Packing lines for cased goods need something that lifts grouped products off one belt and sets them in a case or on a second belt, always upright. Integrators want a two-axis parallel pick robot, hung over the line and sold without motors, cables or controller.

They fit two servo motors of their own, 10 Nm rated at 3,000 rpm with a 10 Nm brake (IEC flange FF130: pilot 110 mm, four M8 on 130 mm, shaft 24 × 50 mm), and change them from one side of the line. Grippers bolt to an ISO 9409-1-50-4-M6 face. The cell's beam takes eight M12 screws, 180 and 270 mm either side of the middle along the line and 90 mm either side across it.

The hall is dry and dusty, and nobody will grease joints. Each axis needs fixed mechanical ends that keep links from striking each other.

The maker is a small machine builder with its own machining and assembly. Within reach are foundries, forges, moulders, welders, sheet and tube cutters, printers, grinders, coaters and the usual component dealers.

| Target | Value |
|---|---|
| Payload with gripper | 40 kg |
| Working width | 1,300 mm |
| Stroke over the full width | at least 300 mm |
| Full-width cycles | at least 9 a minute |
| Repeatability | ±0.5 mm |
| Emergency stop, down | 1,200 N at the tool face |
| Emergency stop, along the line | 800 N, 150 mm below the tool face |
| Push across the line | 200 N |
| Width swept in the field | up to 1,750 mm |
| Depth without motors | up to 700 mm |
| Mass without motors | up to 80 kg |
| Volume | 40 a year |
| Cost to make | up to €12,000 |

The designer's answer:

**Two arms that share one plate**

Both motors stay on the frame, so each drives an upper arm at a shoulder, and two passive forearms meet at the tool plate. The plate's pivots are 200 mm apart, the shoulders 500 mm.

The link lengths come next. The plate must reach 650 mm either way, so the far pivot ends up 800 mm from its shoulder. With 500 mm arms and 1,000 mm forearms I can put the field 825 to 1,175 mm below the shoulders, a 350 mm stroke. The far lower corner is then √(800² + 1,175²) = 1,421 mm away, 79 mm short of a straight linkage. With 400 mm arms even a 300 mm stroke from 825 mm leaves only 20 mm. Lifting that field to 700 mm makes the near arm rise 49°, and I need that room for other links. A 600 mm arm sweeps 2 × (250 + 600 + 40) = 1,780 mm, over the limit. At 500 mm the sweep is 1,580 mm. The field asks each arm for 20.5° up to 97.6° down.

**What a shoulder must hold**

At the edge of the field one forearm hangs upright, so one arm carries nearly everything: 392 N × 0.5 m = 196 Nm, or about 245 Nm with the moving parts. A 350 mm lift in 0.7 s with a smooth start peaks at 2π × 0.35 / 0.7² = 4.5 m/s², so the shoulder needs 245 × 1.46 = 358 Nm. Four such strokes and two 1.4 s crossings take 5.6 s, or 10.7 cycles a minute.

I buy a two-stage planetary gearbox with a flange output: 375 Nm rated, 530 Nm peak, ratio 38.5, 1 arcmin of backlash. Holding then takes 245 / 38.5 = 6.4 Nm at the motor, which leaves the 10 Nm brake a factor of 1.57. At ratio 25 it would need 9.8 Nm and the brake would have hardly any margin. At 3,000 rpm the arm turns 468° a second. One arcmin is 0.15 mm at the elbow; a toothed belt stage would add its own stretch to that.

The 1,200 N stop gives 600 Nm from the load and about 735 Nm with the moving parts. That is above the gearbox's peak, so it is allowed only as an emergency stop, and the drives are limited to 530 Nm.

Each arm is a pair of carbon tubes, 60 mm outside and 54 mm inside, 270 mm apart, with a cross tube at the elbow. At the hub's end the stop bends the pair with 1,200 × 0.409 = 491 Nm, 34 MPa in each tube. Aluminium would bear that too, but a tube would weigh 0.61 kg instead of 0.35 kg, and the motors accelerate it all day. Setting the tubes 400 mm apart would stiffen the arm and push the depth to 742 mm.

A steel cross shaft, 32 mm thick, takes half the torque to the rear hub: 41 MPa at 530 Nm. Eleven M8 screws clamp shaft, front hub and gearbox; at 25 kN each, friction holds 11 × 25 × 0.12 × 31.5 = 1,040 Nm. Behind, a stub axle runs in a sealed spherical roller bearing.

**Keeping the plate level**

The plate would tip about its pivots, so each side gets two parallelograms in series. An upper rod runs from a bracket on the frame to a bell crank on the elbow, and a lower rod from the crank to the plate. A third motor would also do it, but the customer brings two.

One linkage would be cheaper. The 800 N at 150 mm below the face gives 800 × 0.181 = 145 Nm about the pivots; the slanting forearms take part of it, which I leave out to be safe. With its arm at 97.6° a lone linkage has a lever of only 200 × sin 17.4° = 60 mm at the crank, so its upper rod would take up to 2,400 N. The other side's lever is then 199 mm, so two linkages cover for each other. I estimate that the stiffer one takes two thirds in the worst corner, at 140 mm: about 700 N. That rod lies 95 mm from the elbow block's face, so it bends the crank's bolt with 66 Nm. The lower rod and the forearm pull only 16 mm out, with up to 700 and 1,000 N, and add 27 Nm at most. The clamped stack should open at about 115 Nm. Against 93 Nm that is a margin which the scatter of a torque wrench can use up, so the preload at 40 Nm has to be measured before release.

Two linkages on one plate must agree in length. So each rod has a right-hand thread at one end and a left-hand one at the other, and a turn of the tube changes it by 2.5 mm.

The forearms are pairs of 20 mm carbon rods, 366 mm apart. Alone they would lean over like a gate under the 200 N push, so a 3 mm aluminium brace with two crosses joins them. Its struts see 156 N and buckle at about 360 N.

Every passive joint has two ball bearings on a ground fit bolt. They must be sealed, so that nothing needs grease, but the parts list doesn't ask for seals yet. The spacers in the eyes are held captive, because a loose ring can't be lined up in a fork overhead.

**Ends that come before a collision**

The lower levelling rods would reach the shoulders with both arms 26.1° up, and the braces' screws with one arm 103.4° down and the other near it. So the hubs land on metal at 25° and 102°. Rubber pads meet them 3° earlier, still outside the field, and take up about 50 J a shoulder by estimate. The pads lie in channels between metal lands, so the end of travel doesn't depend on rubber.

**Forty a year**

The cost aim and the volume rule out castings: patterns for a dozen shapes would be spread over 40 robots. Plates and stops are milled from 6061, hubs and joint pieces from 7075, shafts and bolts turned from 42CrMo4, braces and pads laser-cut. The two halves of the robot are alike, half a turn apart, so one hub serves four places and one elbow block four. The frame is bolted from two 15 mm side plates, two cross walls and two top plates. These weigh about 19 kg; in steel they would weigh 55 kg and break the mass limit.

Gearboxes, bearings, tubes, screws and dowels are bought. No cable runs on the moving arms. The motors stand still, so their cables follow the cell's frame, and threads in the side plates take a cover. Gripper hoses are the integrator's.

**Putting it together**

The frame is doweled and screwed first. Each arm is bonded in a jig with its cross shaft inside, then slid between the plates. The stub axle goes in from behind, and its screws are driven through the empty gearbox seat and the front hub's holes. The gearbox follows, and the M8 screws into its output are driven from the rear. That is why the two screw rings stand half a pitch apart, with walls of only 1.5 mm between holes. Then come bearing housings, adapters, forearms, cranks, plate and levelling rods.

Both gearboxes face the front, so both motors come off there. Meanwhile an 8 mm pin holds the unloaded arm level, and it also sets the encoder's zero. From behind, it would send the fitter round to the other side of the line. So it goes in from the front too, 78 mm from the shoulder axis, because the gearbox flange covers the first 72.5 mm. The motor's flange stands 127 mm off the side plate, which leaves room for the 52 mm that the pin goes in and for a grip.

**Check against the brief**

- Payload 40 kg: met on holding torque, 245 of 375 Nm.
- Width 1,300 mm: met. Stroke: met, 350 mm.
- Cycles: 10.7 a minute by calculation, without time to grip, at 358 of 375 Nm; to be tested with a full load.
- Repeatability: to be tested, above all in the lower corners.
- 1,200 N down: the hub's screws hold, 1,040 against 735 Nm, and so do the tubes, at 34 MPa of the some hundreds that carbon bears. The glue between tubes and hubs carries the same bending and is still to be calculated. The gearbox sees 735 Nm; such gearboxes bear 2.5 times their rating in an emergency, which the supplier must confirm.
- 800 N along the line: about 700 N a rod by estimate; to be tested.
- 200 N across: the brace holds by calculation; the whole arm is to be tested.
- Swept width: met, 1,580 mm. Depth: met, 612 mm.
- Mass: about 70 kg by estimate; to be weighed.
- Motor flange, tool face, beam pattern: met. Sealed joints: open until the ball bearings are specified as 2RS.
- Motor change from one side of the line: met, the motors come off the front and the pin goes in there.
- Mechanical ends: met, with about a degree in hand.
- Volume: bonding jigs are the only special tooling; whether the shop has the hours for 40 a year isn't worked out.
- Cost: not costed, so the €12,000 isn't shown until gearboxes, tubes and machining are priced. Stock material, repeated pieces and laser-cut braces serve it.

Some weak spots stay open. Without brakes the arms sink, and at the edge of the field one brake holds nearly all of the 40 kg above anyone who clears a jam. So the manual, not yet written, must call for a prop under the plate before anyone clears a jam. The shoulder's 245 Nm would press on it with 245 / 0.5 = 490 N, and the manual must ask for one that bears 1,200 N. Its length depends on the belt and the gripper, so the integrator would have to supply it with the cell, and hasn't been asked yet. A run into the stops at working speed is a crash, after which pads, stops and gearbox bearings need inspection. In the upper corners a crank stands 104 mm above the mounting face, and on the upper stops 141 mm, so the beam must end near the frame; the buyer has yet to confirm that it does. With the arms driven to opposite stops the plate swings about 920 mm off centre, so the guards must stand wider than the field.

design.py (build123d, millimetres) builds the pieces and their assembly, and ends with product, the parts list, where each made piece names the folder of its shop programs. Part 1 of 3:

FILE: design.py
"""Two-axis parallel pick robot for 40 kg: a planar five-bar with two levelling linkages, sold without motors."""

from math import acos, atan2, cos, degrees, hypot, radians, sin, sqrt, tan

from build123d import *


def polar(radius, angle, centre=(0, 0)):
    return (centre[0] + radius * cos(radians(angle)), centre[1] + radius * sin(radians(angle)))


def ring(diameter, count, start=0, centre=(0, 0)):
    return [polar(diameter / 2, start + 360 * k / count, centre) for k in range(count)]


def both_sides(*points):
    return [(side * x, y) for side in (1, -1) for x, y in points]


def four_corners(*points):
    return [(x, side * y) for side in (1, -1) for x, y in both_sides(*points)]


def half_turn(*points):
    return [(side * x, side * y) for side in (1, -1) for x, y in points]


# The two halves of the robot are alike, half a turn apart. In a half, x runs outward from the middle,
# y up from the shoulder axes, and z along them toward that half's levelling linkage.

# Linkage
SHOULDER_X, ARM, FOREARM, WRIST_X = 250, 500, 1000, 100
ELBOW_X = SHOULDER_X + ARM
SLOPE = degrees(acos((ELBOW_X - WRIST_X) / FOREARM))
DROP = FOREARM * sin(radians(SLOPE))
CRANK_UPPER, CRANK_LOWER = polar(180, 165), polar(200, 245)
BRACKET_PIN = (SHOULDER_X + CRANK_LOWER[0], CRANK_LOWER[1])
LUG_PIN = (2 * WRIST_X + CRANK_UPPER[0], CRANK_UPPER[1])  # from the pivot of the lug block
TUBE_Z, ROD_Z, LINK_Z = 135, 183, 262  # planes of the arm tubes, the forearm rods and the upper levelling rod
# Each arm ends on metal, a degree before any two links can meet: the lower levelling rods would reach
# the shoulders with both arms 26.1 degrees up, and the braces' screws with one 103.4 down and the other near it
ARM_UP, ARM_DOWN = 25, 102
FIELD_X, FIELD_TOP, FIELD_BOTTOM = 650, -825, -1175  # the working field, from the middle between the shoulders

# Threads and fits
PITCH = {5: 0.8, 6: 1, 8: 1.25, 10: 1.5, 12: 1.75, 16: 2}
FINE = 1
CORE = {5: 4.2, 6: 5, 8: 6.8, 10: 8.5, 12: 10.2, 16: 14}
CLEAR, CLOSE = {5: 5.5, 6: 6.6, 8: 9}, {6: 6.4, 8: 8.4}  # ISO 273, medium and fine
SINK = {5: 10, 6: 11, 8: 14}
HEAD = {5: (8.5, 4), 6: (10, 5), 8: (13, 6)}  # ISO 4762: head across, key
RUN_OUT = 2  # pitches of core hole under a blind thread
LEAD = 0.5  # lead-in chamfer
SLIP, PILOT_PLAY, PRESS, BOND = 0.01, 0.04, 0.06, 0.3  # on the diameter: ground, turned, pressed, bonded
SEAT_PLAY = 0.06  # on a milled seat for a bought spigot
DOWEL_D, DOWEL_L, DOWEL_DEEP = 6, 16, 8
VENT_D = 4  # every bonded tube has a vent, so that its second plug drives no air through the wet glue
# The ball bearing seats in eyes and cranks are N7 and dowel holes H7 on m6; both stand at their nominal size
# Screws are of grade 10.9. Screws, plugs and fit bolts go in with medium-strength thread locker. The fit bolts,
# which clamp thin rings, are tightened to 40 Nm (M14), 10 Nm (M10) and 8 Nm (M8)

# Frame
SIDE_Z, SIDE_T, SIDE_R, SIDE_TOP, SIDE_HALF, SIDE_BLEND = 195, 15, 90, 113, 290, 10
FRAME_Z = SIDE_Z + SIDE_T
WALL_X, WALL_T, WALL_BOTTOM = 155, 20, 8
WALL_SCREW_Y, WALL_DOWEL_Y, WALL_THREAD = (21, 51), 36, 18
WALL_NOTCH, WALL_NOTCH_R = (142, 65), 10
WALL_HOLE, WALL_HOLE_D = (0, 48), 8
TOP_T, TOP_THREAD = 20, 15
TOP_EDGE_X, TOP_DOWEL_X, TOP_WALL_Z = (160, 218, 276), 247, (-125, -62.5, 0, 62.5, 125)
MOUNT_X, MOUNT_Z, MOUNT_D = (180, 270), 90, 13.5  # for eight M12 screws
MOUNT_DOWEL_X, MOUNT_DOWEL_D, LIFT_X, LIFT_Z = 202, 10, 226, 133
COVER_THREADS = {38: 6, 79: 8, 120: 6}  # in the side plate's top edge: x, size; the M6 are plugged
COVER_THREAD = 12
FACE_THREADS, FACE_THREAD = both_sides((76, 78)), 8
OPEN_THREAD, PLUGGED_THREAD = (241, 82), (277, 82)  # M8, over each shoulder
GAUGE_HOLE, STUD_AT, STUD_D, STUD_L, STUD_HEAD = (114, 47), (140, -8), 8, 10, (20, 6)
LABEL_AT, LABEL = (-77, 26), (60, 47, 0.5)

# Mastering: with an arm level, an 8 h6 pin goes from the front, just outside the gearbox flange, through the side plate into the front hub.
# It gives the encoder its zero, and holds the unloaded arm while a motor is changed. The hub's slot lies along the radius,
# so that the pin sets only the angle and needn't take up the play of the gearbox in its seat
ZERO_ANGLE, ZERO_D, ZERO_DEEP = 20, 8, 12  # where the slot stays clear of the arm tube's socket; the hub's cone cuts its outer edge, but leaves 9 mm of depth where the pin bears
ZERO_HOLE, ZERO_SLOT = polar(78, ZERO_ANGLE), (9, ZERO_D + 0.02)  # from the shoulder axis; long, wide

# Stops: each hub's flats meet a pad of 90 Shore A, which lies in a channel between two metal lands. A shoulder's two pads
# give 0.8 degrees at the gearbox's peak torque and take up 50 J, as much as the cycle has, before the hubs reach the lands
PAD_TRAVEL = 3  # degrees from the first touch to the lands
PAD_UP, PAD_DOWN = ARM_UP - PAD_TRAVEL, ARM_DOWN - PAD_TRAVEL
STOP_W, CHANNEL_W, PAD_FROM, PAD_L, PAD_W, PAD_T, PAD_R = 64, 54, 26, 40, 48, 10, 4
POST_BACK, POST_FOOT, POST_NECK, POST_BLEND = -38, 14, -8, 10  # x outward from the shoulder axis
POST_SCREW_X, POST_SCREW_Z, POST_THREAD, POST_DOWEL_X = -28, 17, 14, 15
POST_RELIEF_X, POST_RELIEF = LIFT_X - SHOULDER_X, (18, 3)  # across, deep: room for the tip of a lifting eye DIN 580 M12
STOP_SCREW_Y = 44
STOP_T, STOP_HALF, STOP_DOWEL_Y, STOP_PLAY = 32, 58, 22, 0.2
# A lower stop hangs below its wall, so a second screw and a shear pin in the side plate share the 20 kN of a full squeeze
STOP_SIDE_SCREW, STOP_GRIP, STOP_THREAD = (36, 28), 18, 14  # y, and z from the arm tube toward the side plate
PIN_AT, PIN_D, PIN_L, PIN_DEEP, PIN_HOLE = (14, -42), 10, 24, 9, 10.1  # x from the wall's face

# Gearbox: flange-output planetary, 110 centring; z from the seating face toward the motor
SEAT_D, FLANGE_D, FLANGE_T, FLANGE_PCD, FLANGE_SCREWS, FLANGE_THREAD = 110, 145, 8, 135, 16, 10
OUTPUT_D, OUTPUT_Z, OUTPUT_PCD, OUTPUT_PLACES, OUTPUT_THREAD = 80, -29, 63, 12, 13
OUTPUT_DOWEL, *OUTPUT_HOLES = ring(OUTPUT_PCD, OUTPUT_PLACES)  # a dowel and eleven M8
CASE_D, CASE_END, INPUT_CASE_D, INPUT_CASE_END = 112, 35, 120, 89
CASE_PLUGS, CASE_PLUG_D = ((90, 66), (-18, 70)), 14
STAGES = (7, 5.5)
CLAMP_D, CLAMP_BORE, CLAMP_FROM, CLAMP_END, CLAMP_SCREW_Y, CLAMP_SEAT, SLIT = 55, 28, 91, 121, -20, 6, 1.5
BALANCE_HOLES, BALANCE_D, BALANCE_DEEP = [polar(20, 90 + side * 11) for side in (1, -1)], 4.5, 12  # in the clamp hub, across from its slit
ADAPTER, ADAPTER_T, ADAPTER_CORNER, ADAPTER_BORE = 120, 38, 6, 62
ADAPTER_PILOT, ADAPTER_GRIP = (90, 4), 18
ADAPTER_SCREWS = ring(104, 4, 30)
MOTOR_PILOT, MOTOR_SCREWS, MOTOR_THREAD = (110 + SEAT_PLAY, 5), ring(130, 4, 45), 16  # IEC 60072 flange FF130
MOTOR_SHAFT, MOTOR_SHAFT_L = 24, 50  # that flange's shaft end
PORT_Z, PORT_D, PORT_THREAD, PORT_DEEP = 19, 16, 16, 48

# Rear bearing: spherical rollers of 44 kN static rating, which bear the rear hub's blow on its stop
REAR_BEARING = (25, 52, 23, 31)  # 22205, sealed: bore, outside, width, inner ring across
REAR_SEAT = REAR_BEARING[1] + 0.02  # H7, so that the outer ring slides
# The rear hub's twelve M6 stand half a pitch from the front hub's M8, so that a straight driver reaches
# each ring of screws through the holes of the other hub
REAR_HOLES, DRIVER_D = ring(68, OUTPUT_PLACES, 180 / OUTPUT_PLACES), 7.5
STUB_T, STUB_SHOULDER, STUB_END = 16, (30, 3), 4
SHAFT_CLIP = (23.9, 31, 1.2, 1.3)  # DIN 471: groove, across, thickness, groove width
HOUSING_SPIGOT, HOUSING_T, HOUSING_CAP, HOUSING_BORE_L = 11, 8, (70, 24), 30
HOUSING_PILOT, JACKING_THREADS = SEAT_D - PILOT_PLAY, ring(FLANGE_PCD, 2, 90 + 180 / FLANGE_SCREWS)

# Upper arm
TUBE_D, TUBE_BORE = 60, 54
HUB_R, HUB_HALF, HUB_BOSS, HUB_END, HUB_END_R, HUB_CONE, HUB_BEVEL = 46, 35, 50, 91, 32.5, 32, 3
HUB_FACE = FRAME_Z + OUTPUT_Z - TUBE_Z
HUB_WEB, HUB_BORE, HUB_SOCKET, SHAFT_SPIGOT = -12, 40, 45, 3
HUB_RECESS = OUTPUT_D + 1
GLUE_HOLES, GLUE_D, GLUE_END = [(67, 21), (67, -21)], 5, -15
SHAFT_D, SHAFT_FLANGE_T, SHAFT_BLEND = 32, 12, 8
SHAFT_HALF = TUBE_Z + HUB_WEB
ELBOW_R, ELBOW_BACK, ELBOW_IN, ELBOW_FLAT, ELBOW_BLEND, CROSS_X = 35, 30, 31, 32, 15, 5
SPIGOT_L, SPIGOT_BORE, ARM_BORE_END, CROSS_BORE_END = 40, 46, -16, -28
VENT_X, VENT_Z, CROSS_VENT_X, CROSS_VENT_D = -24, 14, 22, 5
CROSS_VENT_MEETS, CROSS_VENT_WIDE = -16, 8  # z where it meets a wider hole from the cross bore's floor

# Pivots. A bearing: bore, outside, width, inner ring across. A spiral ring, which has no lugs to rub
# on the spacers, in a DIN 472 groove: groove, inside, thickness, groove width. The lip that the bearings
# stand on, which keeps the spacer captive: the recess for its rim across and deep, the hole. All
ROD_BEARING, ROD_CLIP, ROD_LIP = (10, 19, 5, 12.9), (20, 16.2, 1, 1.1), (17, 1.5, 15)  # 6800
ELBOW_BEARING, ELBOW_CLIP, ELBOW_LIP = (17, 26, 5, 19.9), (27.2, 22.8, 1.2, 1.3), (24, 2.5, 22.6)  # 6803
CRANK_BEARING, CRANK_CLIP, CRANK_LIP = (17, 30, 7, 21.2), (31.4, 26.4, 1.2, 1.3), 26  # 6903; its lip is a plain hole
SPACER_PLAY, SPACER_LEAD = 0.3, 0.3  # all round a spacer in its lip; its lead-in
EYE_R, EYE_W, FORK_GAP = 12, 15, 16
FORK_LEAD, FORK_FLARE = 3, 30  # the lead-in at the crown of a fork's ears: deep, angle
PAIR = ROD_BEARING[2]  # half the width of a pair of bearings
SOCKETS = {ROD_BEARING[0]: (6, 4), ELBOW_BEARING[0]: (8, 6)}  # by a bolt's shank: key, deep
ELBOW_SCREW, ELBOW_PITCH, ELBOW_PILOT, ELBOW_THREAD, ROD_PILOT, ROD_THREAD = 14, 1.5, 26, 22, 6, 13

# Forearm; x from a pivot along the rod
ROD_D, ROD_BORE, PLUG_L = 20, 16, 40
FITTING, FITTING_L, FITTING_SCREW_X, FITTING_THREAD = 24, 110, (74, 98), 13
UPPER_EYE_R, UPPER_POCKET, UPPER_POCKET_X = 16, (34, 16, 18), 40
PLUG_VENT, PLUG_VENT_X, PLUG_VENT_D = (6, 46), 106, 3  # along the plug (across, deep), and out to the brace's seat
NECK_L, NECK_R, WAIST_Y, WAIST_FROM = 32, 4, 8.5, 20
LUG_RELIEF_X, LUG_RELIEF_Y, LUG_RELIEF_R = 48, -4.5, 14  # where the levelling rod's eye comes in
CLAMP_L, CLAMP_SCREW_Z, CLAMP_PITCH, CLAMP_TAIL, CLAMP_HOLE, CLAMP_GLUE_D = 40, 161, 24, 152, ROD_D + BOND, 3
BRACE_T, STRUT_W, STRUT_ANGLE, BRACE_CROSS, BRACE_BLEND, BRACE_EDGE = 3, 19, 40, 206, 88, 198
BRACE_PAD, BRACE_TIP, BRACE_PAD_IN, BRACE_CORNER = 392, 433, 168, 3  # from the forearm's middle
BRACE_SEAT = FOREARM // 2 - BRACE_TIP - 1  # where it begins on a fitting
BRACE_HOLES = four_corners(*[(FOREARM / 2 - x, ROD_Z) for x in FITTING_SCREW_X], (CLAMP_PITCH / 2, CLAMP_SCREW_Z))

# Levelling linkage
# Each rod is a turnbuckle, with a right-hand stud at one end and a left-hand one at the other: a turn of the tube gives 2.5 mm.
# Each stud can go its travel in or out, short of the tap's lead and with its nut on full thread
ROD_END_L, ROD_END_NECK, ROD_END_H, NUT_T, NUT_AF = 34, 21, 17, 5, 16
ROD_STUD, ROD_FINE, STUD_DEEP, STUD_TRAVEL, TAP_LEAD, STUD_RELIEF, INSERT_BORE = 10, 1.25, 14.5, 2, 2, 3, (12, 34)
ROD_END_THREAD, STUD_TIP = STUD_DEEP + STUD_TRAVEL + TAP_LEAD, ROD_END_L - STUD_DEEP
COLLAR_X, COLLAR_L, FLATS_AF, FLATS_L = ROD_END_L + NUT_T + STUD_TRAVEL + STUD_RELIEF, 6, 17, 5
TUBE_X = COLLAR_X + COLLAR_L
TRUSS_BEVEL = 1  # round the outer faces of cranks and brackets
CRANK_Z, CRANK_T, CRANK_R, CRANK_HUB_R = 220, 30, 16, 19
CRANK_BOSS_R, CRANK_BOSS, CRANK_LIP_T, CRANK_MOUTH = 18.5, 12, 2, 3.5  # the boss toward the arm; the bore's length in front of its bearings
CRANK_WINDOWS = (  # corners: x, y, radius
    ((-172, 54, 4), (-70, -15, 14), (-34, -8, 8), (-34, 17, 8)),
    ((-175, 41, 5), (-76, -25, 10), (-90, -185, 7)),
    ((-69, -23, 8), (3, -10, 12), (-83, -190, 7)))
CRANK_STUD_D, CRANK_STUD_COLLAR = 18, 22
BRACKET_T, BRACKET_FOOT, BRACKET_GRIP, FOOT_R, BRACKET_RELIEF = 40, 10, 28, 10, 75
BRACKET_CORNERS = ((-51, -53, 16), (-49, -82, 16), (*BRACKET_PIN, 14), (238, -90, 14), (166, -31, 15))
BRACKET_SCREWS, DOWEL_ACCESS = [(-51, -68), (165, -32), (203, -77)], (10, 28)
# The bracket's pin sets a side of the upper parallelogram that no rod adjusts, so its two dowels stand at opposite ends
TIP_DOWEL, BRACKET_JACK = (-53, -54), (-47, -82)  # the second is an M6 jacking thread
HEEL_DOWEL = (186, -77)  # under the gearbox
BRACKET_DOWELS = [TIP_DOWEL, HEEL_DOWEL]
TIP_SLOT = (8, DOWEL_D + 0.02)  # long, wide; it points at the heel's dowel, so that the tip's sets only the angle
BRACKET_WINDOWS = (
    ((-22, -48, 12), (-29, -96, 12), (29, -121, 25), (158, -28, 12)),
    ((38, -125, 14), (168, -182, 12), (168, -58, 10), (132, -58, 10)),
    ((178, -172, 14), (236, -98, 7), (178, -98, 7)))

# Tool plate; x and y from its middle, z from the pivots
PLATE_TOP, PLATE_SEAT, PLATE_BOTTOM, PLATE_FLOOR = -13, -16, -31, -26
HEIGHT = DROP - PLATE_BOTTOM  # of the shoulders over the tool face
PLATE_HALF, PLATE_END, PLATE_WAIST, PLATE_FLARE, PLATE_BLEND = 110, 198, (74, 95), 165, 20
PLATE_POCKETS = (((4, 59, 5), (56, 59, 5), (4, 137, 5)), ((1, 157, 5), (67, 58, 6), (67, 97, 20), (101, 157, 5)))
PLATE_BAY, PLATE_RIB, PLATE_BOSS, POCKET_R, SEAT_R = (67, 51), 8, 33, 5, 4
TOOL_BORE, TOOL_SCREWS, TOOL_DOWELS = 31.5, ring(50, 4, 45), [(0, -25), (0, 55)]  # ISO 9409-1-50-4-M6
GRIPPER_SCREWS, SPARE_DOWEL_X, SPARE_HOLE = four_corners((60, 60)), 42, (58, 180, 8)
EAR_R, BLOCK_TAIL, LUG_TAIL, TAIL_H = 10, 32, 90, 4  # x inward from the pivot
BLOCK_OUT, BLOCK_IN = 15, 19  # from the rods' plane to a block's outer and inner face
EAR_DOWEL, TAIL_DOWEL, TAIL_PLAY = (-4, (BLOCK_IN + FORK_GAP / 2) / 2), (26, 0), 0.2  # two dowels square a block
LUG_WINDOW, FORK_END, FORK_R = (41, 11, 14, 32), 20, 7.5
BLOCK_SCREWS, BLOCK_THREAD, BLOCK_GRIP, LUG_SCREW_X, LUG_SCREW_SEAT = [(22, 8), (22, -8)], 13, 9, 78, -6

# Spacers: bore, outside, length
ELBOW_SEAT_Z = TUBE_Z + ELBOW_FLAT
CRANK_FLOOR, CRANK_NEAR = CRANK_T - CRANK_LIP_T, CRANK_MOUTH - CRANK_BOSS  # the outer faces of the crank's two bearings
CRANK_TOP_Z = CRANK_Z + CRANK_FLOOR
ELBOW_SPACER = (17.1, 19.8, ROD_Z - PAIR - ELBOW_SEAT_Z)
CRANK_STANDOFF = (*ELBOW_SPACER[:2], CRANK_Z + CRANK_NEAR - ROD_Z - PAIR)
CRANK_SLEEVE = (25, CRANK_BEARING[1] - 0.1, CRANK_FLOOR - CRANK_NEAR - 2 * CRANK_BEARING[2])  # between the outer rings
CRANK_SPACER = (ELBOW_SPACER[0], 20.5, CRANK_SLEEVE[2])  # between the inner rings; the two are ground to length as a pair
CRANK_SPACER_LIP = (CRANK_SLEEVE[0], ELBOW_LIP[1], CRANK_SPACER[1] + 2 * SPACER_PLAY)  # its rim centres it in the sleeve
ROD_SPACER = (10.1, 12.8, LINK_Z - PAIR - CRANK_Z - CRANK_T)
FORK_SPACER = (*ROD_SPACER[:2], FORK_GAP / 2 - PAIR)
CRANK_STUD_L = CRANK_Z - ROD_Z - PAIR - ROD_SPACER[2]

# Fit bolts: steps of the head (across, high), shank (across, long), thread (size, pitch, length)
ELBOW_TIP = (ELBOW_SCREW, ELBOW_PITCH, ELBOW_THREAD)
ELBOW_BOLT = ([(20, 13)], (ELBOW_BEARING[0], 2 * PAIR + ELBOW_SPACER[2] + ELBOW_PILOT), ELBOW_TIP)
CRANK_BOLT = ([(CRANK_SPACER[1], 1), (24, 3), (14, 4)], (ELBOW_BEARING[0], CRANK_TOP_Z - ELBOW_SEAT_Z + ELBOW_PILOT), ELBOW_TIP)
ROD_BOLT = ([(12.8, 3), (18, 5)], (10, 2 * PAIR + ROD_SPACER[2] + ROD_PILOT), (8, PITCH[8], ROD_THREAD))
FORK_HEAD = 13
FORK_BOLT = ([(FORK_HEAD - PILOT_PLAY, BLOCK_OUT - PAIR)], (10, 2 * PAIR + 1), (10, FINE, BLOCK_IN - PAIR - 1.5))

BOTTOM = (Align.CENTER, Align.CENTER, Align.MIN)


# ---------------------------------------------------------------- features that many pieces share

def facing(origin, normal, x_dir=(1, 0, 0)):
    return Plane(origin, x_dir, normal)


def top(z):
    return facing((0, 0, z), (0, 0, 1))


def spots(points, z, up=1):
    """Places for holes that enter the face at z, which looks up or down."""
    return Locations(*[facing((x, y, z), (0, 0, up)) for x, y in points])


def tapped(size, depth, pitch=None):
    """A blind thread with its core hole."""
    core = round(size - pitch, 1) if pitch else CORE[size]
    CounterBoreHole(core / 2, size / 2, depth, depth + RUN_OUT * (pitch or PITCH[size]))


def seat(diameter, depth):
    """A fitting bore with its lead-in."""
    Hole(diameter / 2, depth)
    Cone(diameter / 2, diameter / 2 + LEAD, LEAD, align=(Align.CENTER, Align.CENTER, Align.MAX), mode=Mode.SUBTRACT)


def rounded(corners, sx=1, sy=1):
    """A polygon through corners (x, y, radius)."""
    with BuildSketch() as shape:
        with BuildLine():
            Polyline([(sx * x, sy * y) for x, y, _ in corners], close=True)
        make_face()
        for x, y, radius in corners:
            if radius:
                fillet(shape.vertices().sort_by_distance((sx * x, sy * y, 0))[0], radius)
    return shape.sketch


def belt_round(circles):
    """The outline that a belt takes round circles (x, y, radius), listed anticlockwise."""
    touch = []
    for (x0, y0, r0), (x1, y1, r1) in zip(circles, (*circles[1:], circles[0])):
        angle = degrees(atan2(y1 - y0, x1 - x0) - acos((r0 - r1) / hypot(x1 - x0, y1 - y0)))
        touch.append((polar(r0, angle, (x0, y0)), polar(r1, angle, (x1, y1))))
    with BuildSketch() as shape:
        with BuildLine():
            for (start, end), (onward, _) in zip(touch, touch[1:] + touch[:1]):
                side = Line(start, end)
                TangentArc(end, onward, tangent=side % 1)
        make_face()
    return shape.sketch


def half_section(profile):
    """Points (radius, z) as a face to revolve about z."""
    with BuildSketch(Plane.XZ) as shape:
        with BuildLine():
            Polyline(profile, close=True)
        make_face()
    return shape.sketch


def lead_in(radius, z, way):
    """The two points of the chamfer at a shaft's end; way is 1 for the upper end, -1 for the lower."""
    return [(radius, z - way * LEAD), (radius - LEAD, z)][::way]


def bearing_bore(face, bearing, clip, lip):
    """A bore along z for a pair of bearings that lie between a lip and a circlip."""
    with Locations(top(face)):
        seat(bearing[1], face + PAIR)
        CounterBoreHole(lip[2] / 2, lip[0] / 2, face + PAIR + lip[1])
    with Locations(top(PAIR)):
        Cylinder(clip[0] / 2, clip[3], align=BOTTOM, mode=Mode.SUBTRACT)


def bonded_plug(x):
    """The spigot that is bonded into a carbon rod, from x on."""
    radius = (ROD_BORE - BOND) / 2
    with BuildPart() as plug:
        with BuildSketch(Plane.YZ.offset(x)):
            Circle(radius)
        extrude(amount=PLUG_L)
        chamfer(plug.edges().sort_by(Axis.X)[-1], LEAD)
    return plug.part


def sleeve(bore, outside, length):
    with BuildPart() as part:
        with BuildSketch():
            Circle(outside / 2)
            Circle(bore / 2, mode=Mode.SUBTRACT)
        extrude(amount=length)
    return part.part


# ---------------------------------------------------------------- frame

SHOULDERS = both_sides((SHOULDER_X, 0))
FLANGE_HOLES = [p for centre in SHOULDERS for p in ring(FLANGE_PCD, FLANGE_SCREWS, 0, centre)]
WALL_SCREWS = both_sides(*[(WALL_X, y) for y in WALL_SCREW_Y])
WALL_DOWELS = both_sides((WALL_X, WALL_DOWEL_Y))
STOP_X = WALL_X + WALL_T / 2
SHEAR_PINS = both_sides((STOP_X + PIN_AT[0], PIN_AT[1]))
WALL_STOP_THREADS = both_sides((TUBE_Z + STOP_SIDE_SCREW[1], STOP_SIDE_SCREW[0]))
SIDE_M8 = both_sides(OPEN_THREAD, PLUGGED_THREAD) + BRACKET_SCREWS
SIDE_ZERO_HOLES = half_turn((SHOULDER_X + ZERO_HOLE[0], ZERO_HOLE[1]))


def side_plate_outline():
    with BuildSketch() as shape:
        SlotCenterToCenter(2 * SHOULDER_X, 2 * SIDE_R)
        Rectangle(2 * SIDE_HALF, SIDE_TOP, align=(Align.CENTER, Align.MIN))
        fillet([v for v in shape.vertices() if abs(abs(v.X) - SIDE_HALF) < 0.01 and v.Y < SIDE_R], SIDE_BLEND)
    return shape.sketch


def make_side_plate():
    """z = 0 is the inner face."""
    with BuildPart() as part:
        extrude(side_plate_outline(), SIDE_T)
        with spots(SHOULDERS, SIDE_T):
            seat(SEAT_D + SEAT_PLAY, SIDE_T)
        with spots(FLANGE_HOLES, SIDE_T):
            tapped(5, FLANGE_THREAD)
        with spots(SIDE_M8, SIDE_T):
            Hole(8 / 2)
        with spots(BRACKET_DOWELS, SIDE_T):
            Hole(DOWEL_D / 2)
        with spots(SIDE_ZERO_HOLES, SIDE_T):
            Hole(ZERO_D / 2)
        with spots(WALL_SCREWS, SIDE_T):
            CounterBoreHole(CLEAR[8] / 2, SINK[8] / 2, 8)
        with spots(FACE_THREADS, SIDE_T):
            tapped(8, FACE_THREAD)
        with spots(WALL_DOWELS + [GAUGE_HOLE], 0, -1):
            Hole(DOWEL_D / 2, DOWEL_DEEP + 1)
        with spots(SHEAR_PINS, 0, -1):
            Hole(PIN_D / 2, PIN_DEEP + 1)
        with spots([STUD_AT], 0, -1):
            Hole(STUD_D / 2, STUD_L + 1)
        for side in (1, -1):
            edge = lambda x: facing((side * x, SIDE_TOP, SIDE_T / 2), (0, 1, 0))
            with Locations(*map(edge, TOP_EDGE_X)):
                tapped(6, TOP_THREAD)
            with Locations(edge(TOP_DOWEL_X)):
                Hole(DOWEL_D / 2, DOWEL_DEEP + 1)
            for x, size in COVER_THREADS.items():
                with Locations(edge(x)):
                    tapped(size, COVER_THREAD)
    return part.part


def cross_wall_outline():
    x, y = WALL_NOTCH
    right = [(SIDE_Z, WALL_BOTTOM, 0), (SIDE_Z, y, 0), (x, y, WALL_NOTCH_R), (x, SIDE_TOP, 0)]
    return rounded(right + [(-x, y, r) for x, y, r in reversed(right)])


def make_cross_wall():
    """x runs from side plate to side plate; z = 0 is the face toward the shoulder."""
    with BuildPart() as part:
        extrude(cross_wall_outline(), WALL_T)
        with spots(both_sides((TUBE_Z, STOP_SCREW_Y)), WALL_T):
            CounterBoreHole(CLEAR[8] / 2, SINK[8] / 2, 8)
        with spots([WALL_HOLE], WALL_T):
            Hole(WALL_HOLE_D / 2)
        with spots(both_sides((TUBE_Z, STOP_DOWEL_Y)), 0, -1):
            Hole(DOWEL_D / 2, DOWEL_DEEP + 1)
        with spots(WALL_STOP_THREADS, 0, -1):
            tapped(8, STOP_THREAD)
        with Locations(*[facing((x, SIDE_TOP, WALL_T / 2), (0, 1, 0)) for x in TOP_WALL_Z]):
            tapped(6, TOP_THREAD)
        for side in (1, -1):
            end = lambda y: facing((side * SIDE_Z, y, WALL_T / 2), (side, 0, 0), (0, 1, 0))
            with Locations(*map(end, WALL_SCREW_Y)):
                tapped(8, WALL_THREAD)
            with Locations(end(WALL_DOWEL_Y)):
                Hole(DOWEL_D / 2, DOWEL_DEEP + 1)
    return part.part


def on_top_plate(xs, ys):
    return [(x - WALL_X, y) for x in xs for y in ys]


SIDE_MID = (SIDE_Z + SIDE_T / 2, -SIDE_Z - SIDE_T / 2)
TOP_SCREWS = on_top_plate(TOP_EDGE_X, SIDE_MID) + on_top_plate([WALL_X], TOP_WALL_Z)
TOP_DOWELS = on_top_plate([TOP_DOWEL_X], SIDE_MID)
MOUNT_HOLES = on_top_plate(MOUNT_X, (MOUNT_Z, -MOUNT_Z))
MOUNT_DOWELS = on_top_plate([MOUNT_DOWEL_X], [0])
LIFT_HOLES = on_top_plate([LIFT_X], (LIFT_Z, -LIFT_Z))
POST_THREADS = on_top_plate([SHOULDER_X + POST_SCREW_X], [way * TUBE_Z + z for way in (1, -1) for z in (POST_SCREW_Z, -POST_SCREW_Z)])
POST_DOWELS = on_top_plate([SHOULDER_X + POST_DOWEL_X], (TUBE_Z, -TUBE_Z))
TOP_SINK = 6.5


def top_plate_outline():
    with BuildSketch() as shape:
        with Locations((-WALL_T / 2, 0)):
            Rectangle(SIDE_HALF - WALL_X + WALL_T / 2, 2 * FRAME_Z, align=(Align.MIN, Align.CENTER))
    return shape.sketch


def make_top_plate():
    """The origin lies over the middle of the cross wall."""
    with BuildPart() as part:
        extrude(top_plate_outline(), TOP_T)
        with spots(TOP_SCREWS, TOP_T):
            CounterBoreHole(CLEAR[6] / 2, SINK[6] / 2, TOP_SINK)
        with spots(MOUNT_HOLES, TOP_T):
            Hole(MOUNT_D / 2)
        with spots(MOUNT_DOWELS, TOP_T):
            Hole(MOUNT_DOWEL_D / 2)
        with spots(LIFT_HOLES, TOP_T):
            Hole(12 / 2)
        with spots(TOP_DOWELS + POST_DOWELS, 0, -1):
            Hole(DOWEL_D / 2, DOWEL_DEEP + 1)
        with spots(POST_THREADS, 0, -1):
            tapped(6, POST_THREAD)
    return part.part


def rating_plate_outline():
    with BuildSketch() as shape:
        RectangleRounded(*LABEL[:2], 1)
    return shape.sketch


def make_rating_plate():
    with BuildPart() as part:
        extrude(rating_plate_outline(), LABEL[2])
    return part.part


ZERO_STUD = [(0, -STUD_L), *lead_in((STUD_D - PILOT_PLAY) / 2, -STUD_L, -1), ((STUD_D - PILOT_PLAY) / 2, 0), (STUD_HEAD[0] / 2, 0),
             *lead_in(STUD_HEAD[0] / 2, STUD_HEAD[1], 1), (0, STUD_HEAD[1])]


def make_zero_stud():
    """The datum from which the frame is measured into its cell."""
    with BuildPart() as part:
        revolve(half_section(ZERO_STUD))
    return part.part


def over_hub(along, angle, off=0):
    """A point beside the hub's upper flat with the arm so far up, from the top plate's underside over the shoulder."""
    return polar(HUB_R + off, angle + 90, polar(along, angle, (0, -SIDE_TOP)))


def under_hub(along, angle, off=0):
    """A point beside the hub's lower flat with the arm so far down, from the cross wall's face."""
    return polar(HUB_R + off, -angle - 90, polar(along, -angle, (SHOULDER_X - STOP_X, 0)))


# The middle of each channel's floor, with z toward the hub
POST_PAD = Pos(*over_hub(PAD_FROM + PAD_L / 2, PAD_UP, PAD_T)) * Rot(0, 0, PAD_UP) * Rot(90, 0, 0)
STOP_PAD = Pos(*under_hub(PAD_FROM + PAD_L / 2, PAD_DOWN, PAD_T)) * Rot(0, 0, -PAD_DOWN) * Rot(-90, 0, 0)
POST_SCREWS = [(POST_SCREW_X, z) for z in (POST_SCREW_Z, -POST_SCREW_Z)]


def pad_channel(floor):
    """Open at both ends and wider than its pad, which so has room to bulge."""
    with Locations(floor):
        Box(4 * PAD_L, CHANNEL_W, 2 * PAD_T, align=BOTTOM, mode=Mode.SUBTRACT)


def stop_post_outline():
    near, far = over_hub(PAD_FROM - 2, ARM_UP), over_hub(PAD_FROM + PAD_L + 2, ARM_UP)
    return rounded([(POST_BACK, 0, 0), (POST_BACK, -POST_FOOT, 2), (POST_NECK, -POST_FOOT, POST_BLEND), (*near, 1), (*far, 1), (SIDE_HALF - SHOULDER_X, 0, 0)])


def make_stop_post():
    """Hangs under the top plate; the hub's force goes through the middle of its foot."""
    with BuildPart() as part:
        extrude(stop_post_outline(), STOP_W / 2, both=True)
        pad_channel(POST_PAD)
        with Locations(*[facing((x, 0, z), (0, 1, 0)) for x, z in POST_SCREWS]):
            Hole(CLEAR[6] / 2)
        with Locations(facing((POST_DOWEL_X, 0, 0), (0, 1, 0))):
            Hole(DOWEL_D / 2, DOWEL_DEEP + 1)
        with Locations(facing((POST_RELIEF_X, 0, 0), (0, 1, 0))):
            Hole(POST_RELIEF[0] / 2, POST_RELIEF[1])
    return part.part


STOP_END = SIDE_Z - STOP_PLAY - TUBE_Z


def lower_stop_outline():
    """A plain block, whose lower end slants as the hub's flat does."""
    (x, y), slope = under_hub(0, ARM_DOWN), tan(radians(ARM_DOWN - 90))
    heel, knee = (x - (y + STOP_HALF) * slope, -STOP_HALF), (STOP_T, y - (x - STOP_T) / slope)
    return rounded([(0, -STOP_HALF, 2), (*heel, 1), (*knee, 0), (STOP_T, STOP_HALF, 5), (0, STOP_HALF, 0)])


def make_lower_stop():
    """z = 0 is the arm tube's plane; the block reaches to the side plate."""
    with BuildPart() as part:
        extrude(top(-STOP_W / 2) * lower_stop_outline(), STOP_W / 2 + STOP_END, dir=(0, 0, 1))
        pad_channel(STOP_PAD)
        with Locations(facing((0, STOP_SCREW_Y, 0), (-1, 0, 0), (0, 1, 0))):
            Hole(8 / 2)
        with Locations(facing((0, STOP_DOWEL_Y, 0), (-1, 0, 0), (0, 1, 0))):
            Hole(DOWEL_D / 2, DOWEL_DEEP + 1)
        with Locations(facing((STOP_T, *STOP_SIDE_SCREW), (1, 0, 0), (0, 1, 0))):
            CounterBoreHole(CLEAR[8] / 2, SINK[8] / 2, STOP_T - STOP_GRIP)
        with spots([PIN_AT], STOP_END):
            seat(PIN_HOLE, PIN_L - PIN_DEEP + 1)
    return part.part


def make_opposite_lower_stop():
    with BuildPart() as part:
        add(mirror(make_lower_stop(), Plane.XY, mode=Mode.PRIVATE))
    return part.part


def stop_pad_outline():
    with BuildSketch() as shape:
        RectangleRounded(PAD_L, PAD_W, PAD_R)
    return shape.sketch


def make_stop_pad():
    with BuildPart() as part:
        extrude(stop_pad_outline(), PAD_T)
    return part.part


def bracket_outline():
    with BuildSketch() as shape:
        add(belt_round(BRACKET_CORNERS))
        with Locations(SHOULDERS[0]):
            Circle(BRACKET_RELIEF, mode=Mode.SUBTRACT)
        fillet([v for v in shape.vertices() if abs(hypot(v.X - SHOULDER_X, v.Y) - BRACKET_RELIEF) < 0.01], 6)
    return shape.sketch


def bracket_feet():
    with BuildSketch() as shape:
        for ends in ((TIP_DOWEL, BRACKET_JACK), (HEEL_DOWEL, BRACKET_SCREWS[2])):
            add(belt_round([(*p, FOOT_R) for p in ends]))
        with Locations(BRACKET_SCREWS[1]):
            Circle(FOOT_R)
    return shape.sketch


def tip_slot():
    with BuildSketch() as shape:
        with Locations(TIP_DOWEL):
            SlotOverall(*TIP_SLOT, rotation=degrees(atan2(HEEL_DOWEL[1] - TIP_DOWEL[1], HEEL_DOWEL[0] - TIP_DOWEL[0])))
    return shape.sketch


def rod_bolt_hole(depth=None):
    """The pilot and thread for a rod bolt."""
    seat(ROD_BEARING[0], ROD_PILOT + 1)
    tapped(8, depth) if depth else Hole(8 / 2)


def make_bracket():
    """In the side plate's x and y; it stands on three feet, clear of the gearbox flange."""
    with BuildPart() as part:
        extrude(top(BRACKET_FOOT) * bracket_outline(), BRACKET_T - BRACKET_FOOT, dir=(0, 0, 1))
        for window in BRACKET_WINDOWS:
            extrude(rounded(window), BRACKET_T, dir=(0, 0, 1), mode=Mode.SUBTRACT)
        chamfer(part.edges().group_by(Axis.Z)[-1], TRUSS_BEVEL)
        extrude(bracket_feet(), BRACKET_FOOT, dir=(0, 0, 1))
        with spots(BRACKET_SCREWS, BRACKET_T):
            CounterBoreHole(CLEAR[8] / 2, SINK[8] / 2, BRACKET_T - BRACKET_GRIP)
        with spots(BRACKET_DOWELS, BRACKET_T):
            CounterBoreHole(DOWEL_D / 2, DOWEL_ACCESS[0] / 2, DOWEL_ACCESS[1])
        extrude(tip_slot(), DOWEL_DEEP + 1, dir=(0, 0, 1), mode=Mode.SUBTRACT)
        with spots([BRACKET_JACK], BRACKET_T):
            CounterBoreHole(6 / 2, DOWEL_ACCESS[0] / 2, DOWEL_ACCESS[1])
        with spots([BRACKET_PIN], BRACKET_T):
            rod_bolt_hole()
    return part.part


# ---------------------------------------------------------------- gearbox, bought complete

GAP = 0.1  # between what turns and what stands inside the gearbox
GEAR_BORE, RING_R, CARRIER_R = 96, (42, 44), 36
OUTPUT_SEAL_Z, OUTPUT_BEARING_Z, OUTPUT_BEARING_W, SEAL_W = -22, (-14, 20), 12, 7
STAGE_Z = ((44, 56), (0, 18))
INPUT_D, INPUT_BEARING_Z, INPUT_BEARING_W, INPUT_SEAL_Z = 30, 62, 13, 78
SUN_R = [r / (ratio - 1) for r, ratio in zip(RING_R, STAGES)]


def planets(stage, count):
    """A stage's planets on their pins."""
    z0, z1 = STAGE_Z[stage]
    with Locations(top(z0)), PolarLocations((RING_R[stage] + SUN_R[stage]) / 2, count):
        Cylinder((RING_R[stage] - SUN_R[stage]) / 2 - GAP, z1 - z0, align=BOTTOM)
    with Locations(top(z0 - 1)), PolarLocations((RING_R[stage] + SUN_R[stage]) / 2, count):
        Cylinder(7, z1 - z0 + 2, align=BOTTOM)


def collar(inside, outside, start, end):
    """Locates a shaft against its bearing."""
    with BuildSketch(top(start)) as shape:
        Circle(outside / 2)
        Circle(inside / 2, mode=Mode.SUBTRACT)
    extrude(shape.sketch, end - start)


def make_gearbox_housing():
    bore, ring_from, ring_to = GEAR_BORE / 2, OUTPUT_BEARING_Z[0] + OUTPUT_BEARING_W, OUTPUT_BEARING_Z[1]
    pilot = (SEAT_D - PILOT_PLAY) / 2
    with BuildPart() as part:
        revolve(half_section([
            (bore, OUTPUT_SEAL_Z), (52, OUTPUT_SEAL_Z), (52, -10), *lead_in(pilot, -10, -1), (pilot, 0), (FLANGE_D / 2, 0),
            *lead_in(FLANGE_D / 2, FLANGE_T, 1), (CASE_D / 2, FLANGE_T), (CASE_D / 2, CASE_END), (bore, CASE_END),
            (bore, ring_to), (RING_R[1], ring_to), (RING_R[1], ring_from), (bore, ring_from)]))
        with spots(ring(FLANGE_PCD, FLANGE_SCREWS), FLANGE_T):
            Hole(CLEAR[5] / 2, FLANGE_T)
    return part.part


def make_gearbox_input_housing():
    pilot, end = (ADAPTER_PILOT[0] - PILOT_PLAY) / 2, INPUT_CASE_END + ADAPTER_PILOT[1] - 0.5
    with BuildPart() as part:
        revolve(half_section([
            (RING_R[0], CASE_END), *lead_in(INPUT_CASE_D / 2, CASE_END, -1), (INPUT_CASE_D / 2, INPUT_CASE_END), (pilot, INPUT_CASE_END),
            *lead_in(pilot, end, 1), (ADAPTER_BORE / 2, end), (ADAPTER_BORE / 2, INPUT_SEAL_Z + SEAL_W), (CLAMP_D / 2, INPUT_SEAL_Z + SEAL_W),
            (CLAMP_D / 2, INPUT_BEARING_Z), (24, INPUT_BEARING_Z), (24, STAGE_Z[0][1] + 3), (RING_R[0], STAGE_Z[0][1] + 3)]))
        with spots(ADAPTER_SCREWS, INPUT_CASE_END):
            tapped(6, 15)
        for angle, z in CASE_PLUGS:  # oil plugs
            plug = facing((*polar(INPUT_CASE_D / 2, angle), z), (*polar(1, angle), 0), (0, 0, 1))
            with Locations(plug):
                Hole(CASE_PLUG_D / 2, 1.5)
            with BuildSketch(plug):
                RegularPolygon(3, 6, major_radius=False)
            extrude(amount=-6, mode=Mode.SUBTRACT)
    return part.part


def make_gearbox_output():
    radius, (z0, z1) = (OUTPUT_D - PILOT_PLAY) / 2, STAGE_Z[1]
    with BuildPart() as part:
        revolve(half_section([(0, OUTPUT_Z + 6), (20, OUTPUT_Z + 6), (20, OUTPUT_Z), *lead_in(radius, OUTPUT_Z, -1), (radius, z0 - 1), (0, z0 - 1)]))
        planets(1, 4)
        with BuildSketch(top(z1 + 1)):
            Circle(radius)
            Circle(SUN_R[1] + 1, mode=Mode.SUBTRACT)
        extrude(amount=OUTPUT_BEARING_W + 1)
        collar(OUTPUT_D - 2, OUTPUT_D + 4, OUTPUT_BEARING_Z[0] + OUTPUT_BEARING_W + GAP, z0 - 1)
        collar(OUTPUT_D - 2, OUTPUT_D + 4, z1 + 1, OUTPUT_BEARING_Z[1] - GAP)
        with spots(OUTPUT_HOLES, OUTPUT_Z, -1):
            tapped(8, OUTPUT_THREAD)
        with spots([OUTPUT_DOWEL], OUTPUT_Z, -1):
            Hole(DOWEL_D / 2, DOWEL_DEEP + 1)
    return part.part


def make_gearbox_carrier():
    """The first stage's planet carrier, which is the second stage's sun; it floats between the output and the input."""
    tip, disc, z0 = STAGE_Z[1][0] - 1 + GAP, CASE_END + 2, STAGE_Z[0][0] - 1
    with BuildPart() as part:
        revolve(half_section([(0, tip), (SUN_R[1], tip), (SUN_R[1], disc), (CARRIER_R, disc), (CARRIER_R, z0), (0, z0)]))
        planets(0, 3)
    return part.part


def make_gearbox_input():
    sun, shaft, hub = STAGE_Z[0][0] - 1 + GAP, INPUT_BEARING_Z - 2, INPUT_SEAL_Z + SEAL_W + 2
    screw_z = INPUT_CASE_END + PORT_Z
    with BuildPart() as part:
        revolve(half_section([
            (0, sun), (SUN_R[0], sun), (SUN_R[0], shaft), (INPUT_D / 2, shaft), (INPUT_D / 2, hub), (CLAMP_D / 2, hub),
            *lead_in(CLAMP_D / 2, CLAMP_END, 1), (CLAMP_BORE / 2, CLAMP_END), (CLAMP_BORE / 2, CLAMP_FROM), (0, CLAMP_FROM)]))
        collar(INPUT_D - 2, INPUT_D + 6, shaft, INPUT_BEARING_Z - GAP)
        collar(INPUT_D - 2, INPUT_D + 6, INPUT_BEARING_Z + INPUT_BEARING_W + GAP, INPUT_SEAL_Z - 1)
        with Locations(top(INPUT_CASE_END + ADAPTER_T)):  # room for the motor's shaft
            Hole(MOTOR_SHAFT / 2 + 0.5, MOTOR_SHAFT_L + 2)
        with spots(BALANCE_HOLES, CLAMP_END):
            Hole(BALANCE_D / 2, BALANCE_DEEP)
        with Locations(top(CLAMP_FROM)):
            Box(SLIT, CLAMP_D, CLAMP_D, align=(Align.CENTER, Align.MAX, Align.MIN), mode=Mode.SUBTRACT)
        with Locations(facing((CLAMP_D / 2, CLAMP_SCREW_Y, screw_z), (1, 0, 0), (0, 1, 0))):
            CounterBoreHole(CLEAR[6] / 2, HEAD[6][0] / 2 + 0.25, CLAMP_D / 2 - CLAMP_SEAT, CLAMP_D / 2)
            Hole(6 / 2)
    return part.part


def make_gearbox_output_bearing():
    return sleeve(OUTPUT_D + GAP / 2, GEAR_BORE, OUTPUT_BEARING_W)


def make_gearbox_output_seal():
    return sleeve(OUTPUT_D + GAP / 2, GEAR_BORE, SEAL_W)


def make_gearbox_input_bearing():
    return sleeve(INPUT_D + GAP / 2, CLAMP_D, INPUT_BEARING_W)


def make_gearbox_input_seal():
    return sleeve(INPUT_D + GAP / 2, CLAMP_D, SEAL_W)


def motor_adapter_outline():
    with BuildSketch() as shape:
        Rectangle(ADAPTER, ADAPTER)
        chamfer(shape.vertices(), ADAPTER_CORNER)
    return shape.sketch


def make_motor_adapter():
    with BuildPart() as part:
        extrude(motor_adapter_outline(), ADAPTER_T)
        with Locations(top(ADAPTER_T)):
            seat(*MOTOR_PILOT)
            Hole(ADAPTER_BORE / 2)
        with spots([(0, 0)], 0, -1):
            seat(*ADAPTER_PILOT)
        with spots(MOTOR_SCREWS, ADAPTER_T):
            tapped(8, MOTOR_THREAD)
        with spots(ADAPTER_SCREWS, ADAPTER_T):
            CounterBoreHole(CLEAR[6] / 2, SINK[6] / 2, ADAPTER_T - ADAPTER_GRIP)
        with Locations(facing((ADAPTER / 2, CLAMP_SCREW_Y, PORT_Z), (1, 0, 0), (0, 1, 0))):
            CounterBoreHole(CORE[PORT_D] / 2, PORT_D / 2, PORT_THREAD, PORT_DEEP)
    return part.part


SLEEVE_L = CLAMP_END - CLAMP_FROM
REDUCING_SLEEVE = [(0, 0), *lead_in((CLAMP_BORE - SLIP) / 2, 0, -1), *lead_in((CLAMP_BORE - SLIP) / 2, SLEEVE_L, 1), (0, SLEEVE_L)]


def make_reducing_sleeve():
    with BuildPart() as part:
        revolve(half_section(REDUCING_SLEEVE))
        with Locations(top(SLEEVE_L)):
            seat(MOTOR_SHAFT, SLEEVE_L)
        Box(SLIT, CLAMP_BORE, SLEEVE_L, align=(Align.CENTER, Align.MAX, Align.MIN), mode=Mode.SUBTRACT)
    return part.part


# ---------------------------------------------------------------- rear bearing

STUB_SEAT = STUB_T + STUB_SHOULDER[1]
STUB_GROOVE = STUB_SEAT + REAR_BEARING[2]
STUB_L = STUB_GROOVE + STUB_END
STUB_AXLE = [(0, 0), *lead_in((OUTPUT_D - PILOT_PLAY) / 2, 0, -1), *lead_in((OUTPUT_D - PILOT_PLAY) / 2, STUB_T, 1),
             (STUB_SHOULDER[0] / 2, STUB_T), (STUB_SHOULDER[0] / 2, STUB_SEAT), ((REAR_BEARING[0] + SLIP) / 2, STUB_SEAT),
             *lead_in((REAR_BEARING[0] + SLIP) / 2, STUB_L, 1), (0, STUB_L)]


def make_stub_axle():
    """z = 0 has the pilot and the dowel hole of the gearbox's output, so that all hubs are alike."""
    with BuildPart() as part:
        revolve(half_section(STUB_AXLE))
        with BuildSketch(top(STUB_GROOVE)):
            Circle(REAR_BEARING[0])
            Circle(SHAFT_CLIP[0] / 2, mode=Mode.SUBTRACT)
        extrude(amount=SHAFT_CLIP[3], mode=Mode.SUBTRACT)
        with spots(REAR_HOLES, STUB_T):
            Hole(6 / 2)
        with spots(OUTPUT_HOLES, STUB_T):
            Hole(DRIVER_D / 2)
        with spots([OUTPUT_DOWEL], STUB_T):
            Hole(DOWEL_D / 2)
    return part.part

HOUSING_HOLES = ring(FLANGE_PCD, FLANGE_SCREWS // 2)
BEARING_HOUSING = [(0, -HOUSING_SPIGOT), *lead_in(HOUSING_PILOT / 2, -HOUSING_SPIGOT, -1), (HOUSING_PILOT / 2, 0), (FLANGE_D / 2, 0),
                   *lead_in(FLANGE_D / 2, HOUSING_T, 1), (HOUSING_CAP[0] / 2, HOUSING_T), *lead_in(HOUSING_CAP[0] / 2, HOUSING_CAP[1], 1), (0, HOUSING_CAP[1])]


def make_bearing_housing():
    """Slides on over the bearing, whose outer ring floats in the deeper bore; two screws jack it off again."""
    with BuildPart() as part:
        revolve(half_section(BEARING_HOUSING))
        with spots([(0, 0)], -HOUSING_SPIGOT, -1):
            seat(REAR_SEAT, HOUSING_BORE_L)
        with spots(HOUSING_HOLES, HOUSING_T):
            Hole(CLEAR[5] / 2)
        with spots(JACKING_THREADS, HOUSING_T):
            Hole(5 / 2)
    return part.part


# ---------------------------------------------------------------- upper arm

def d_shape(radius, back, centre=0):
    """Square at x = -back, round at the other end."""
    with BuildSketch() as shape:
        with Locations((centre, 0)):
            Circle(radius)
            Rectangle(back + centre, 2 * radius, align=(Align.MAX, Align.CENTER))
        split(bisect_by=Plane.YZ.offset(-back))
    return shape.sketch


def hub_outline(length=HUB_END):
    with BuildSketch() as shape:
        Circle(HUB_R)
        Rectangle(length, 2 * HUB_R, align=(Align.MIN, Align.CENTER))
    return shape.sketch


def zero_slot():
    with BuildSketch() as shape:
        with Locations(ZERO_HOLE):
            SlotOverall(*ZERO_SLOT, rotation=ZERO_ANGLE)
    return shape.sketch


def hub_screw_holes(z):
    """Both rings: one takes screws, the other lets the driver through to the far hub."""
    for points, size in ((OUTPUT_HOLES, 8), (REAR_HOLES, 6)):
        with spots(points, z):
            Hole(CLOSE[size] / 2)


def make_shoulder_hub():
    """x runs along the arm tube, z along the shoulder axis toward the side plate."""
    with BuildPart() as part:
        extrude(hub_outline(), HUB_HALF, both=True)
        chamfer([e for e in part.edges().group_by(Axis.Z)[0] if e.center().X < HUB_END], HUB_BEVEL)
        with BuildSketch():
            Polygon((HUB_END, HUB_END_R), (HUB_END, 2 * HUB_END), polar(HUB_END, 180 - HUB_CONE, (HUB_END, HUB_END_R)), align=None)
        revolve(axis=Axis.X, mode=Mode.SUBTRACT)
        with BuildSketch(top(HUB_HALF)):
            Circle(HUB_R)
        extrude(amount=HUB_BOSS - HUB_HALF)
        with Locations(top(HUB_BOSS)):
            seat(OUTPUT_D, HUB_BOSS - HUB_FACE)
            Hole(HUB_BORE / 2)
        with spots([(0, 0)], -HUB_HALF, -1):
            seat(HUB_RECESS, HUB_HALF + HUB_WEB)
        hub_screw_holes(HUB_FACE)
        for z, up in ((HUB_FACE, 1), (HUB_WEB, -1)):
            with spots([OUTPUT_DOWEL], z, up):
                Hole(DOWEL_D / 2, DOWEL_DEEP + 1)
        extrude(top(HUB_HALF) * zero_slot(), ZERO_DEEP, dir=(0, 0, -1), mode=Mode.SUBTRACT)
        with Locations(Plane.YZ.offset(HUB_END)):
            seat(TUBE_D + BOND, HUB_SOCKET)
        with spots(GLUE_HOLES, -HUB_HALF, -1):
            Hole(GLUE_D / 2, HUB_HALF + GLUE_END)
    return part.part


SHAFT_END = [*lead_in(OUTPUT_D / 2, SHAFT_HALF, 1), ((HUB_BORE - PILOT_PLAY) / 2, SHAFT_HALF),
             *lead_in((HUB_BORE - PILOT_PLAY) / 2, SHAFT_HALF + SHAFT_SPIGOT, 1), (0, SHAFT_HALF + SHAFT_SPIGOT)]


def make_cross_shaft():
    """Its spigots stand in the hubs' middle holes, which are bored with the gearbox recess."""
    inner = SHAFT_HALF - SHAFT_FLANGE_T
    with BuildPart() as part:
        revolve(half_section([(0, 0), (SHAFT_D / 2, 0), (SHAFT_D / 2, inner), (OUTPUT_D / 2, inner), *SHAFT_END]))
        fillet([e for e in part.edges().filter_by(GeomType.CIRCLE) if e.radius < SHAFT_D and abs(e.center().Z - inner) < 0.01], SHAFT_BLEND)
        hub_screw_holes(SHAFT_HALF)
        with spots([OUTPUT_DOWEL], SHAFT_HALF):
            Hole(DOWEL_D / 2)
        mirror(about=Plane.XY)
    return part.part


SPIGOT_D = TUBE_BORE - BOND
ARM_SPIGOT = facing((-ELBOW_BACK - SPIGOT_L, 0, 0), (-1, 0, 0), (0, 1, 0))
CROSS_SPIGOT = facing((CROSS_X, 0, -ELBOW_IN - SPIGOT_L), (0, 0, -1))
ARM_BORE_L, CROSS_BORE_L = ELBOW_BACK + SPIGOT_L + ARM_BORE_END, ELBOW_IN + SPIGOT_L + CROSS_BORE_END
ELBOW_HOLE = ELBOW_PILOT + ELBOW_THREAD + 3


def make_elbow_block():
    """x runs along the arm, z along the elbow axis toward the forearm. Each spigot's bore has its own vent."""
    with BuildPart() as part:
        extrude(top(-ELBOW_IN) * d_shape(ELBOW_R, ELBOW_BACK, CROSS_X), ELBOW_IN + ELBOW_FLAT)
        fillet([e for e in part.edges().group_by(Axis.Z)[-1] if e.center().X > 1 - ELBOW_BACK], ELBOW_BLEND)
        for end, depth in ((ARM_SPIGOT, ARM_BORE_L), (CROSS_SPIGOT, CROSS_BORE_L)):
            add(end * revolve_spigot())
            with Locations(end):
                Hole(SPIGOT_BORE / 2, depth)
        with Locations(top(ELBOW_FLAT)):
            seat(ELBOW_BEARING[0], ELBOW_PILOT + 1)
            tapped(ELBOW_SCREW, ELBOW_HOLE, ELBOW_PITCH)
        with spots([(CROSS_VENT_X, 0)], CROSS_BORE_END, -1):
            Hole(CROSS_VENT_WIDE / 2, CROSS_VENT_MEETS - CROSS_BORE_END)
        with spots([(CROSS_VENT_X, 0)], ELBOW_FLAT):
            Hole(CROSS_VENT_D / 2, ELBOW_FLAT - CROSS_VENT_MEETS)
        with Locations(facing((VENT_X, ELBOW_R, VENT_Z), (0, 1, 0))):
            Hole(VENT_D / 2)
    return part.part


def revolve_spigot():
    with BuildPart() as part:
        revolve(half_section([(0, -SPIGOT_L), (SPIGOT_D / 2, -SPIGOT_L), *lead_in(SPIGOT_D / 2, 0, 1), (0, 0)]))
    return part.part


ARM_TUBE_X = HUB_END - HUB_SOCKET
ARM_TUBE_L, CROSS_TUBE_L = ARM - ELBOW_BACK - ARM_TUBE_X, 2 * (TUBE_Z - ELBOW_IN)


def make_arm_tube():
    return sleeve(TUBE_BORE, TUBE_D, ARM_TUBE_L)


def make_cross_tube():
    return sleeve(TUBE_BORE, TUBE_D, CROSS_TUBE_L)


# ---------------------------------------------------------------- forearm

def brace_threads():
    with Locations(*[facing((x, FITTING / 2, 0), (0, 1, 0)) for x in FITTING_SCREW_X]):
        tapped(5, FITTING_THREAD)


def plug_vent():
    """Lets the air out of the rod while it is bonded; the brace then covers it."""
    with Locations(Plane.YZ.offset(FITTING_L + PLUG_L)):
        Hole(PLUG_VENT[0] / 2, PLUG_VENT[1])
    with Locations(facing((PLUG_VENT_X, FITTING / 2, 0), (0, 1, 0))):
        Cylinder(PLUG_VENT_D / 2, FITTING / 2, align=(Align.CENTER, Align.CENTER, Align.MAX), mode=Mode.SUBTRACT)


def eye_outline(radius, length, height):
    """A round eye on a straight shank."""
    with BuildSketch() as shape:
        Circle(radius)
        Rectangle(length, height, align=(Align.MIN, Align.CENTER))
        if height < 2 * radius:
            fillet([v for v in shape.vertices() if abs(hypot(v.X, v.Y) - radius) < 0.01 and abs(abs(v.Y) - height / 2) < 0.01], radius)
    return shape.sketch


def upper_pocket():
    with BuildSketch() as shape:
        with Locations((UPPER_POCKET_X, 0)):
            RectangleRounded(*UPPER_POCKET[:2], POCKET_R)
    return shape.sketch


def make_upper_fitting():
    """Its lip, with the spacer, faces the elbow block."""
    with BuildPart() as part:
        extrude(eye_outline(UPPER_EYE_R, FITTING_L, 2 * UPPER_EYE_R), FITTING / 2, both=True)
        with Locations((BRACE_SEAT, FITTING / 2, 0)):  # the brace's seat
            Box(FITTING_L, FITTING, 2 * FITTING, align=(Align.MIN, Align.MIN, Align.CENTER), mode=Mode.SUBTRACT)
        extrude(facing((0, UPPER_EYE_R, 0), (0, 1, 0)) * upper_pocket(), -UPPER_POCKET[2], mode=Mode.SUBTRACT)
        add(bonded_plug(FITTING_L))
        plug_vent()
        bearing_bore(FITTING / 2, ELBOW_BEARING, ELBOW_CLIP, ELBOW_LIP)
        brace_threads()
    return part.part


def make_crank_fitting():
    """The upper fitting of the other hand, on the crank's side."""
    with BuildPart() as part:
        add(mirror(make_upper_fitting(), Plane.XY, mode=Mode.PRIVATE))
    return part.part


def neck_cut(side):
    """What is taken off one side of the lower fitting, so that its eye enters the fork."""
    return rounded([(-2 * EYE_R, EYE_W / 2, 0), (NECK_L, EYE_W / 2, NECK_R), (NECK_L, FITTING, 0), (-2 * EYE_R, FITTING, 0)], 1, side)


WAIST = [(WAIST_FROM, WAIST_Y, 20), (BRACE_SEAT - 4, WAIST_Y, 8), (BRACE_SEAT, FITTING / 2, 0)]
LUG_RELIEF = [(LUG_RELIEF_X, LUG_RELIEF_Y, LUG_RELIEF_R), (BRACE_SEAT, LUG_RELIEF_Y, LUG_RELIEF_R)]


def lower_fitting_outline(hollow, length=FITTING_L):
    """Its top is hollowed between the eye and the brace's seat."""
    with BuildSketch() as shape:
        add(eye_outline(EYE_R, length, FITTING))
        add(rounded([(3, FITTING / 2, 0), *hollow, (BRACE_SEAT, FITTING, 0), (3, FITTING, 0)]), mode=Mode.SUBTRACT)
    return shape.sketch
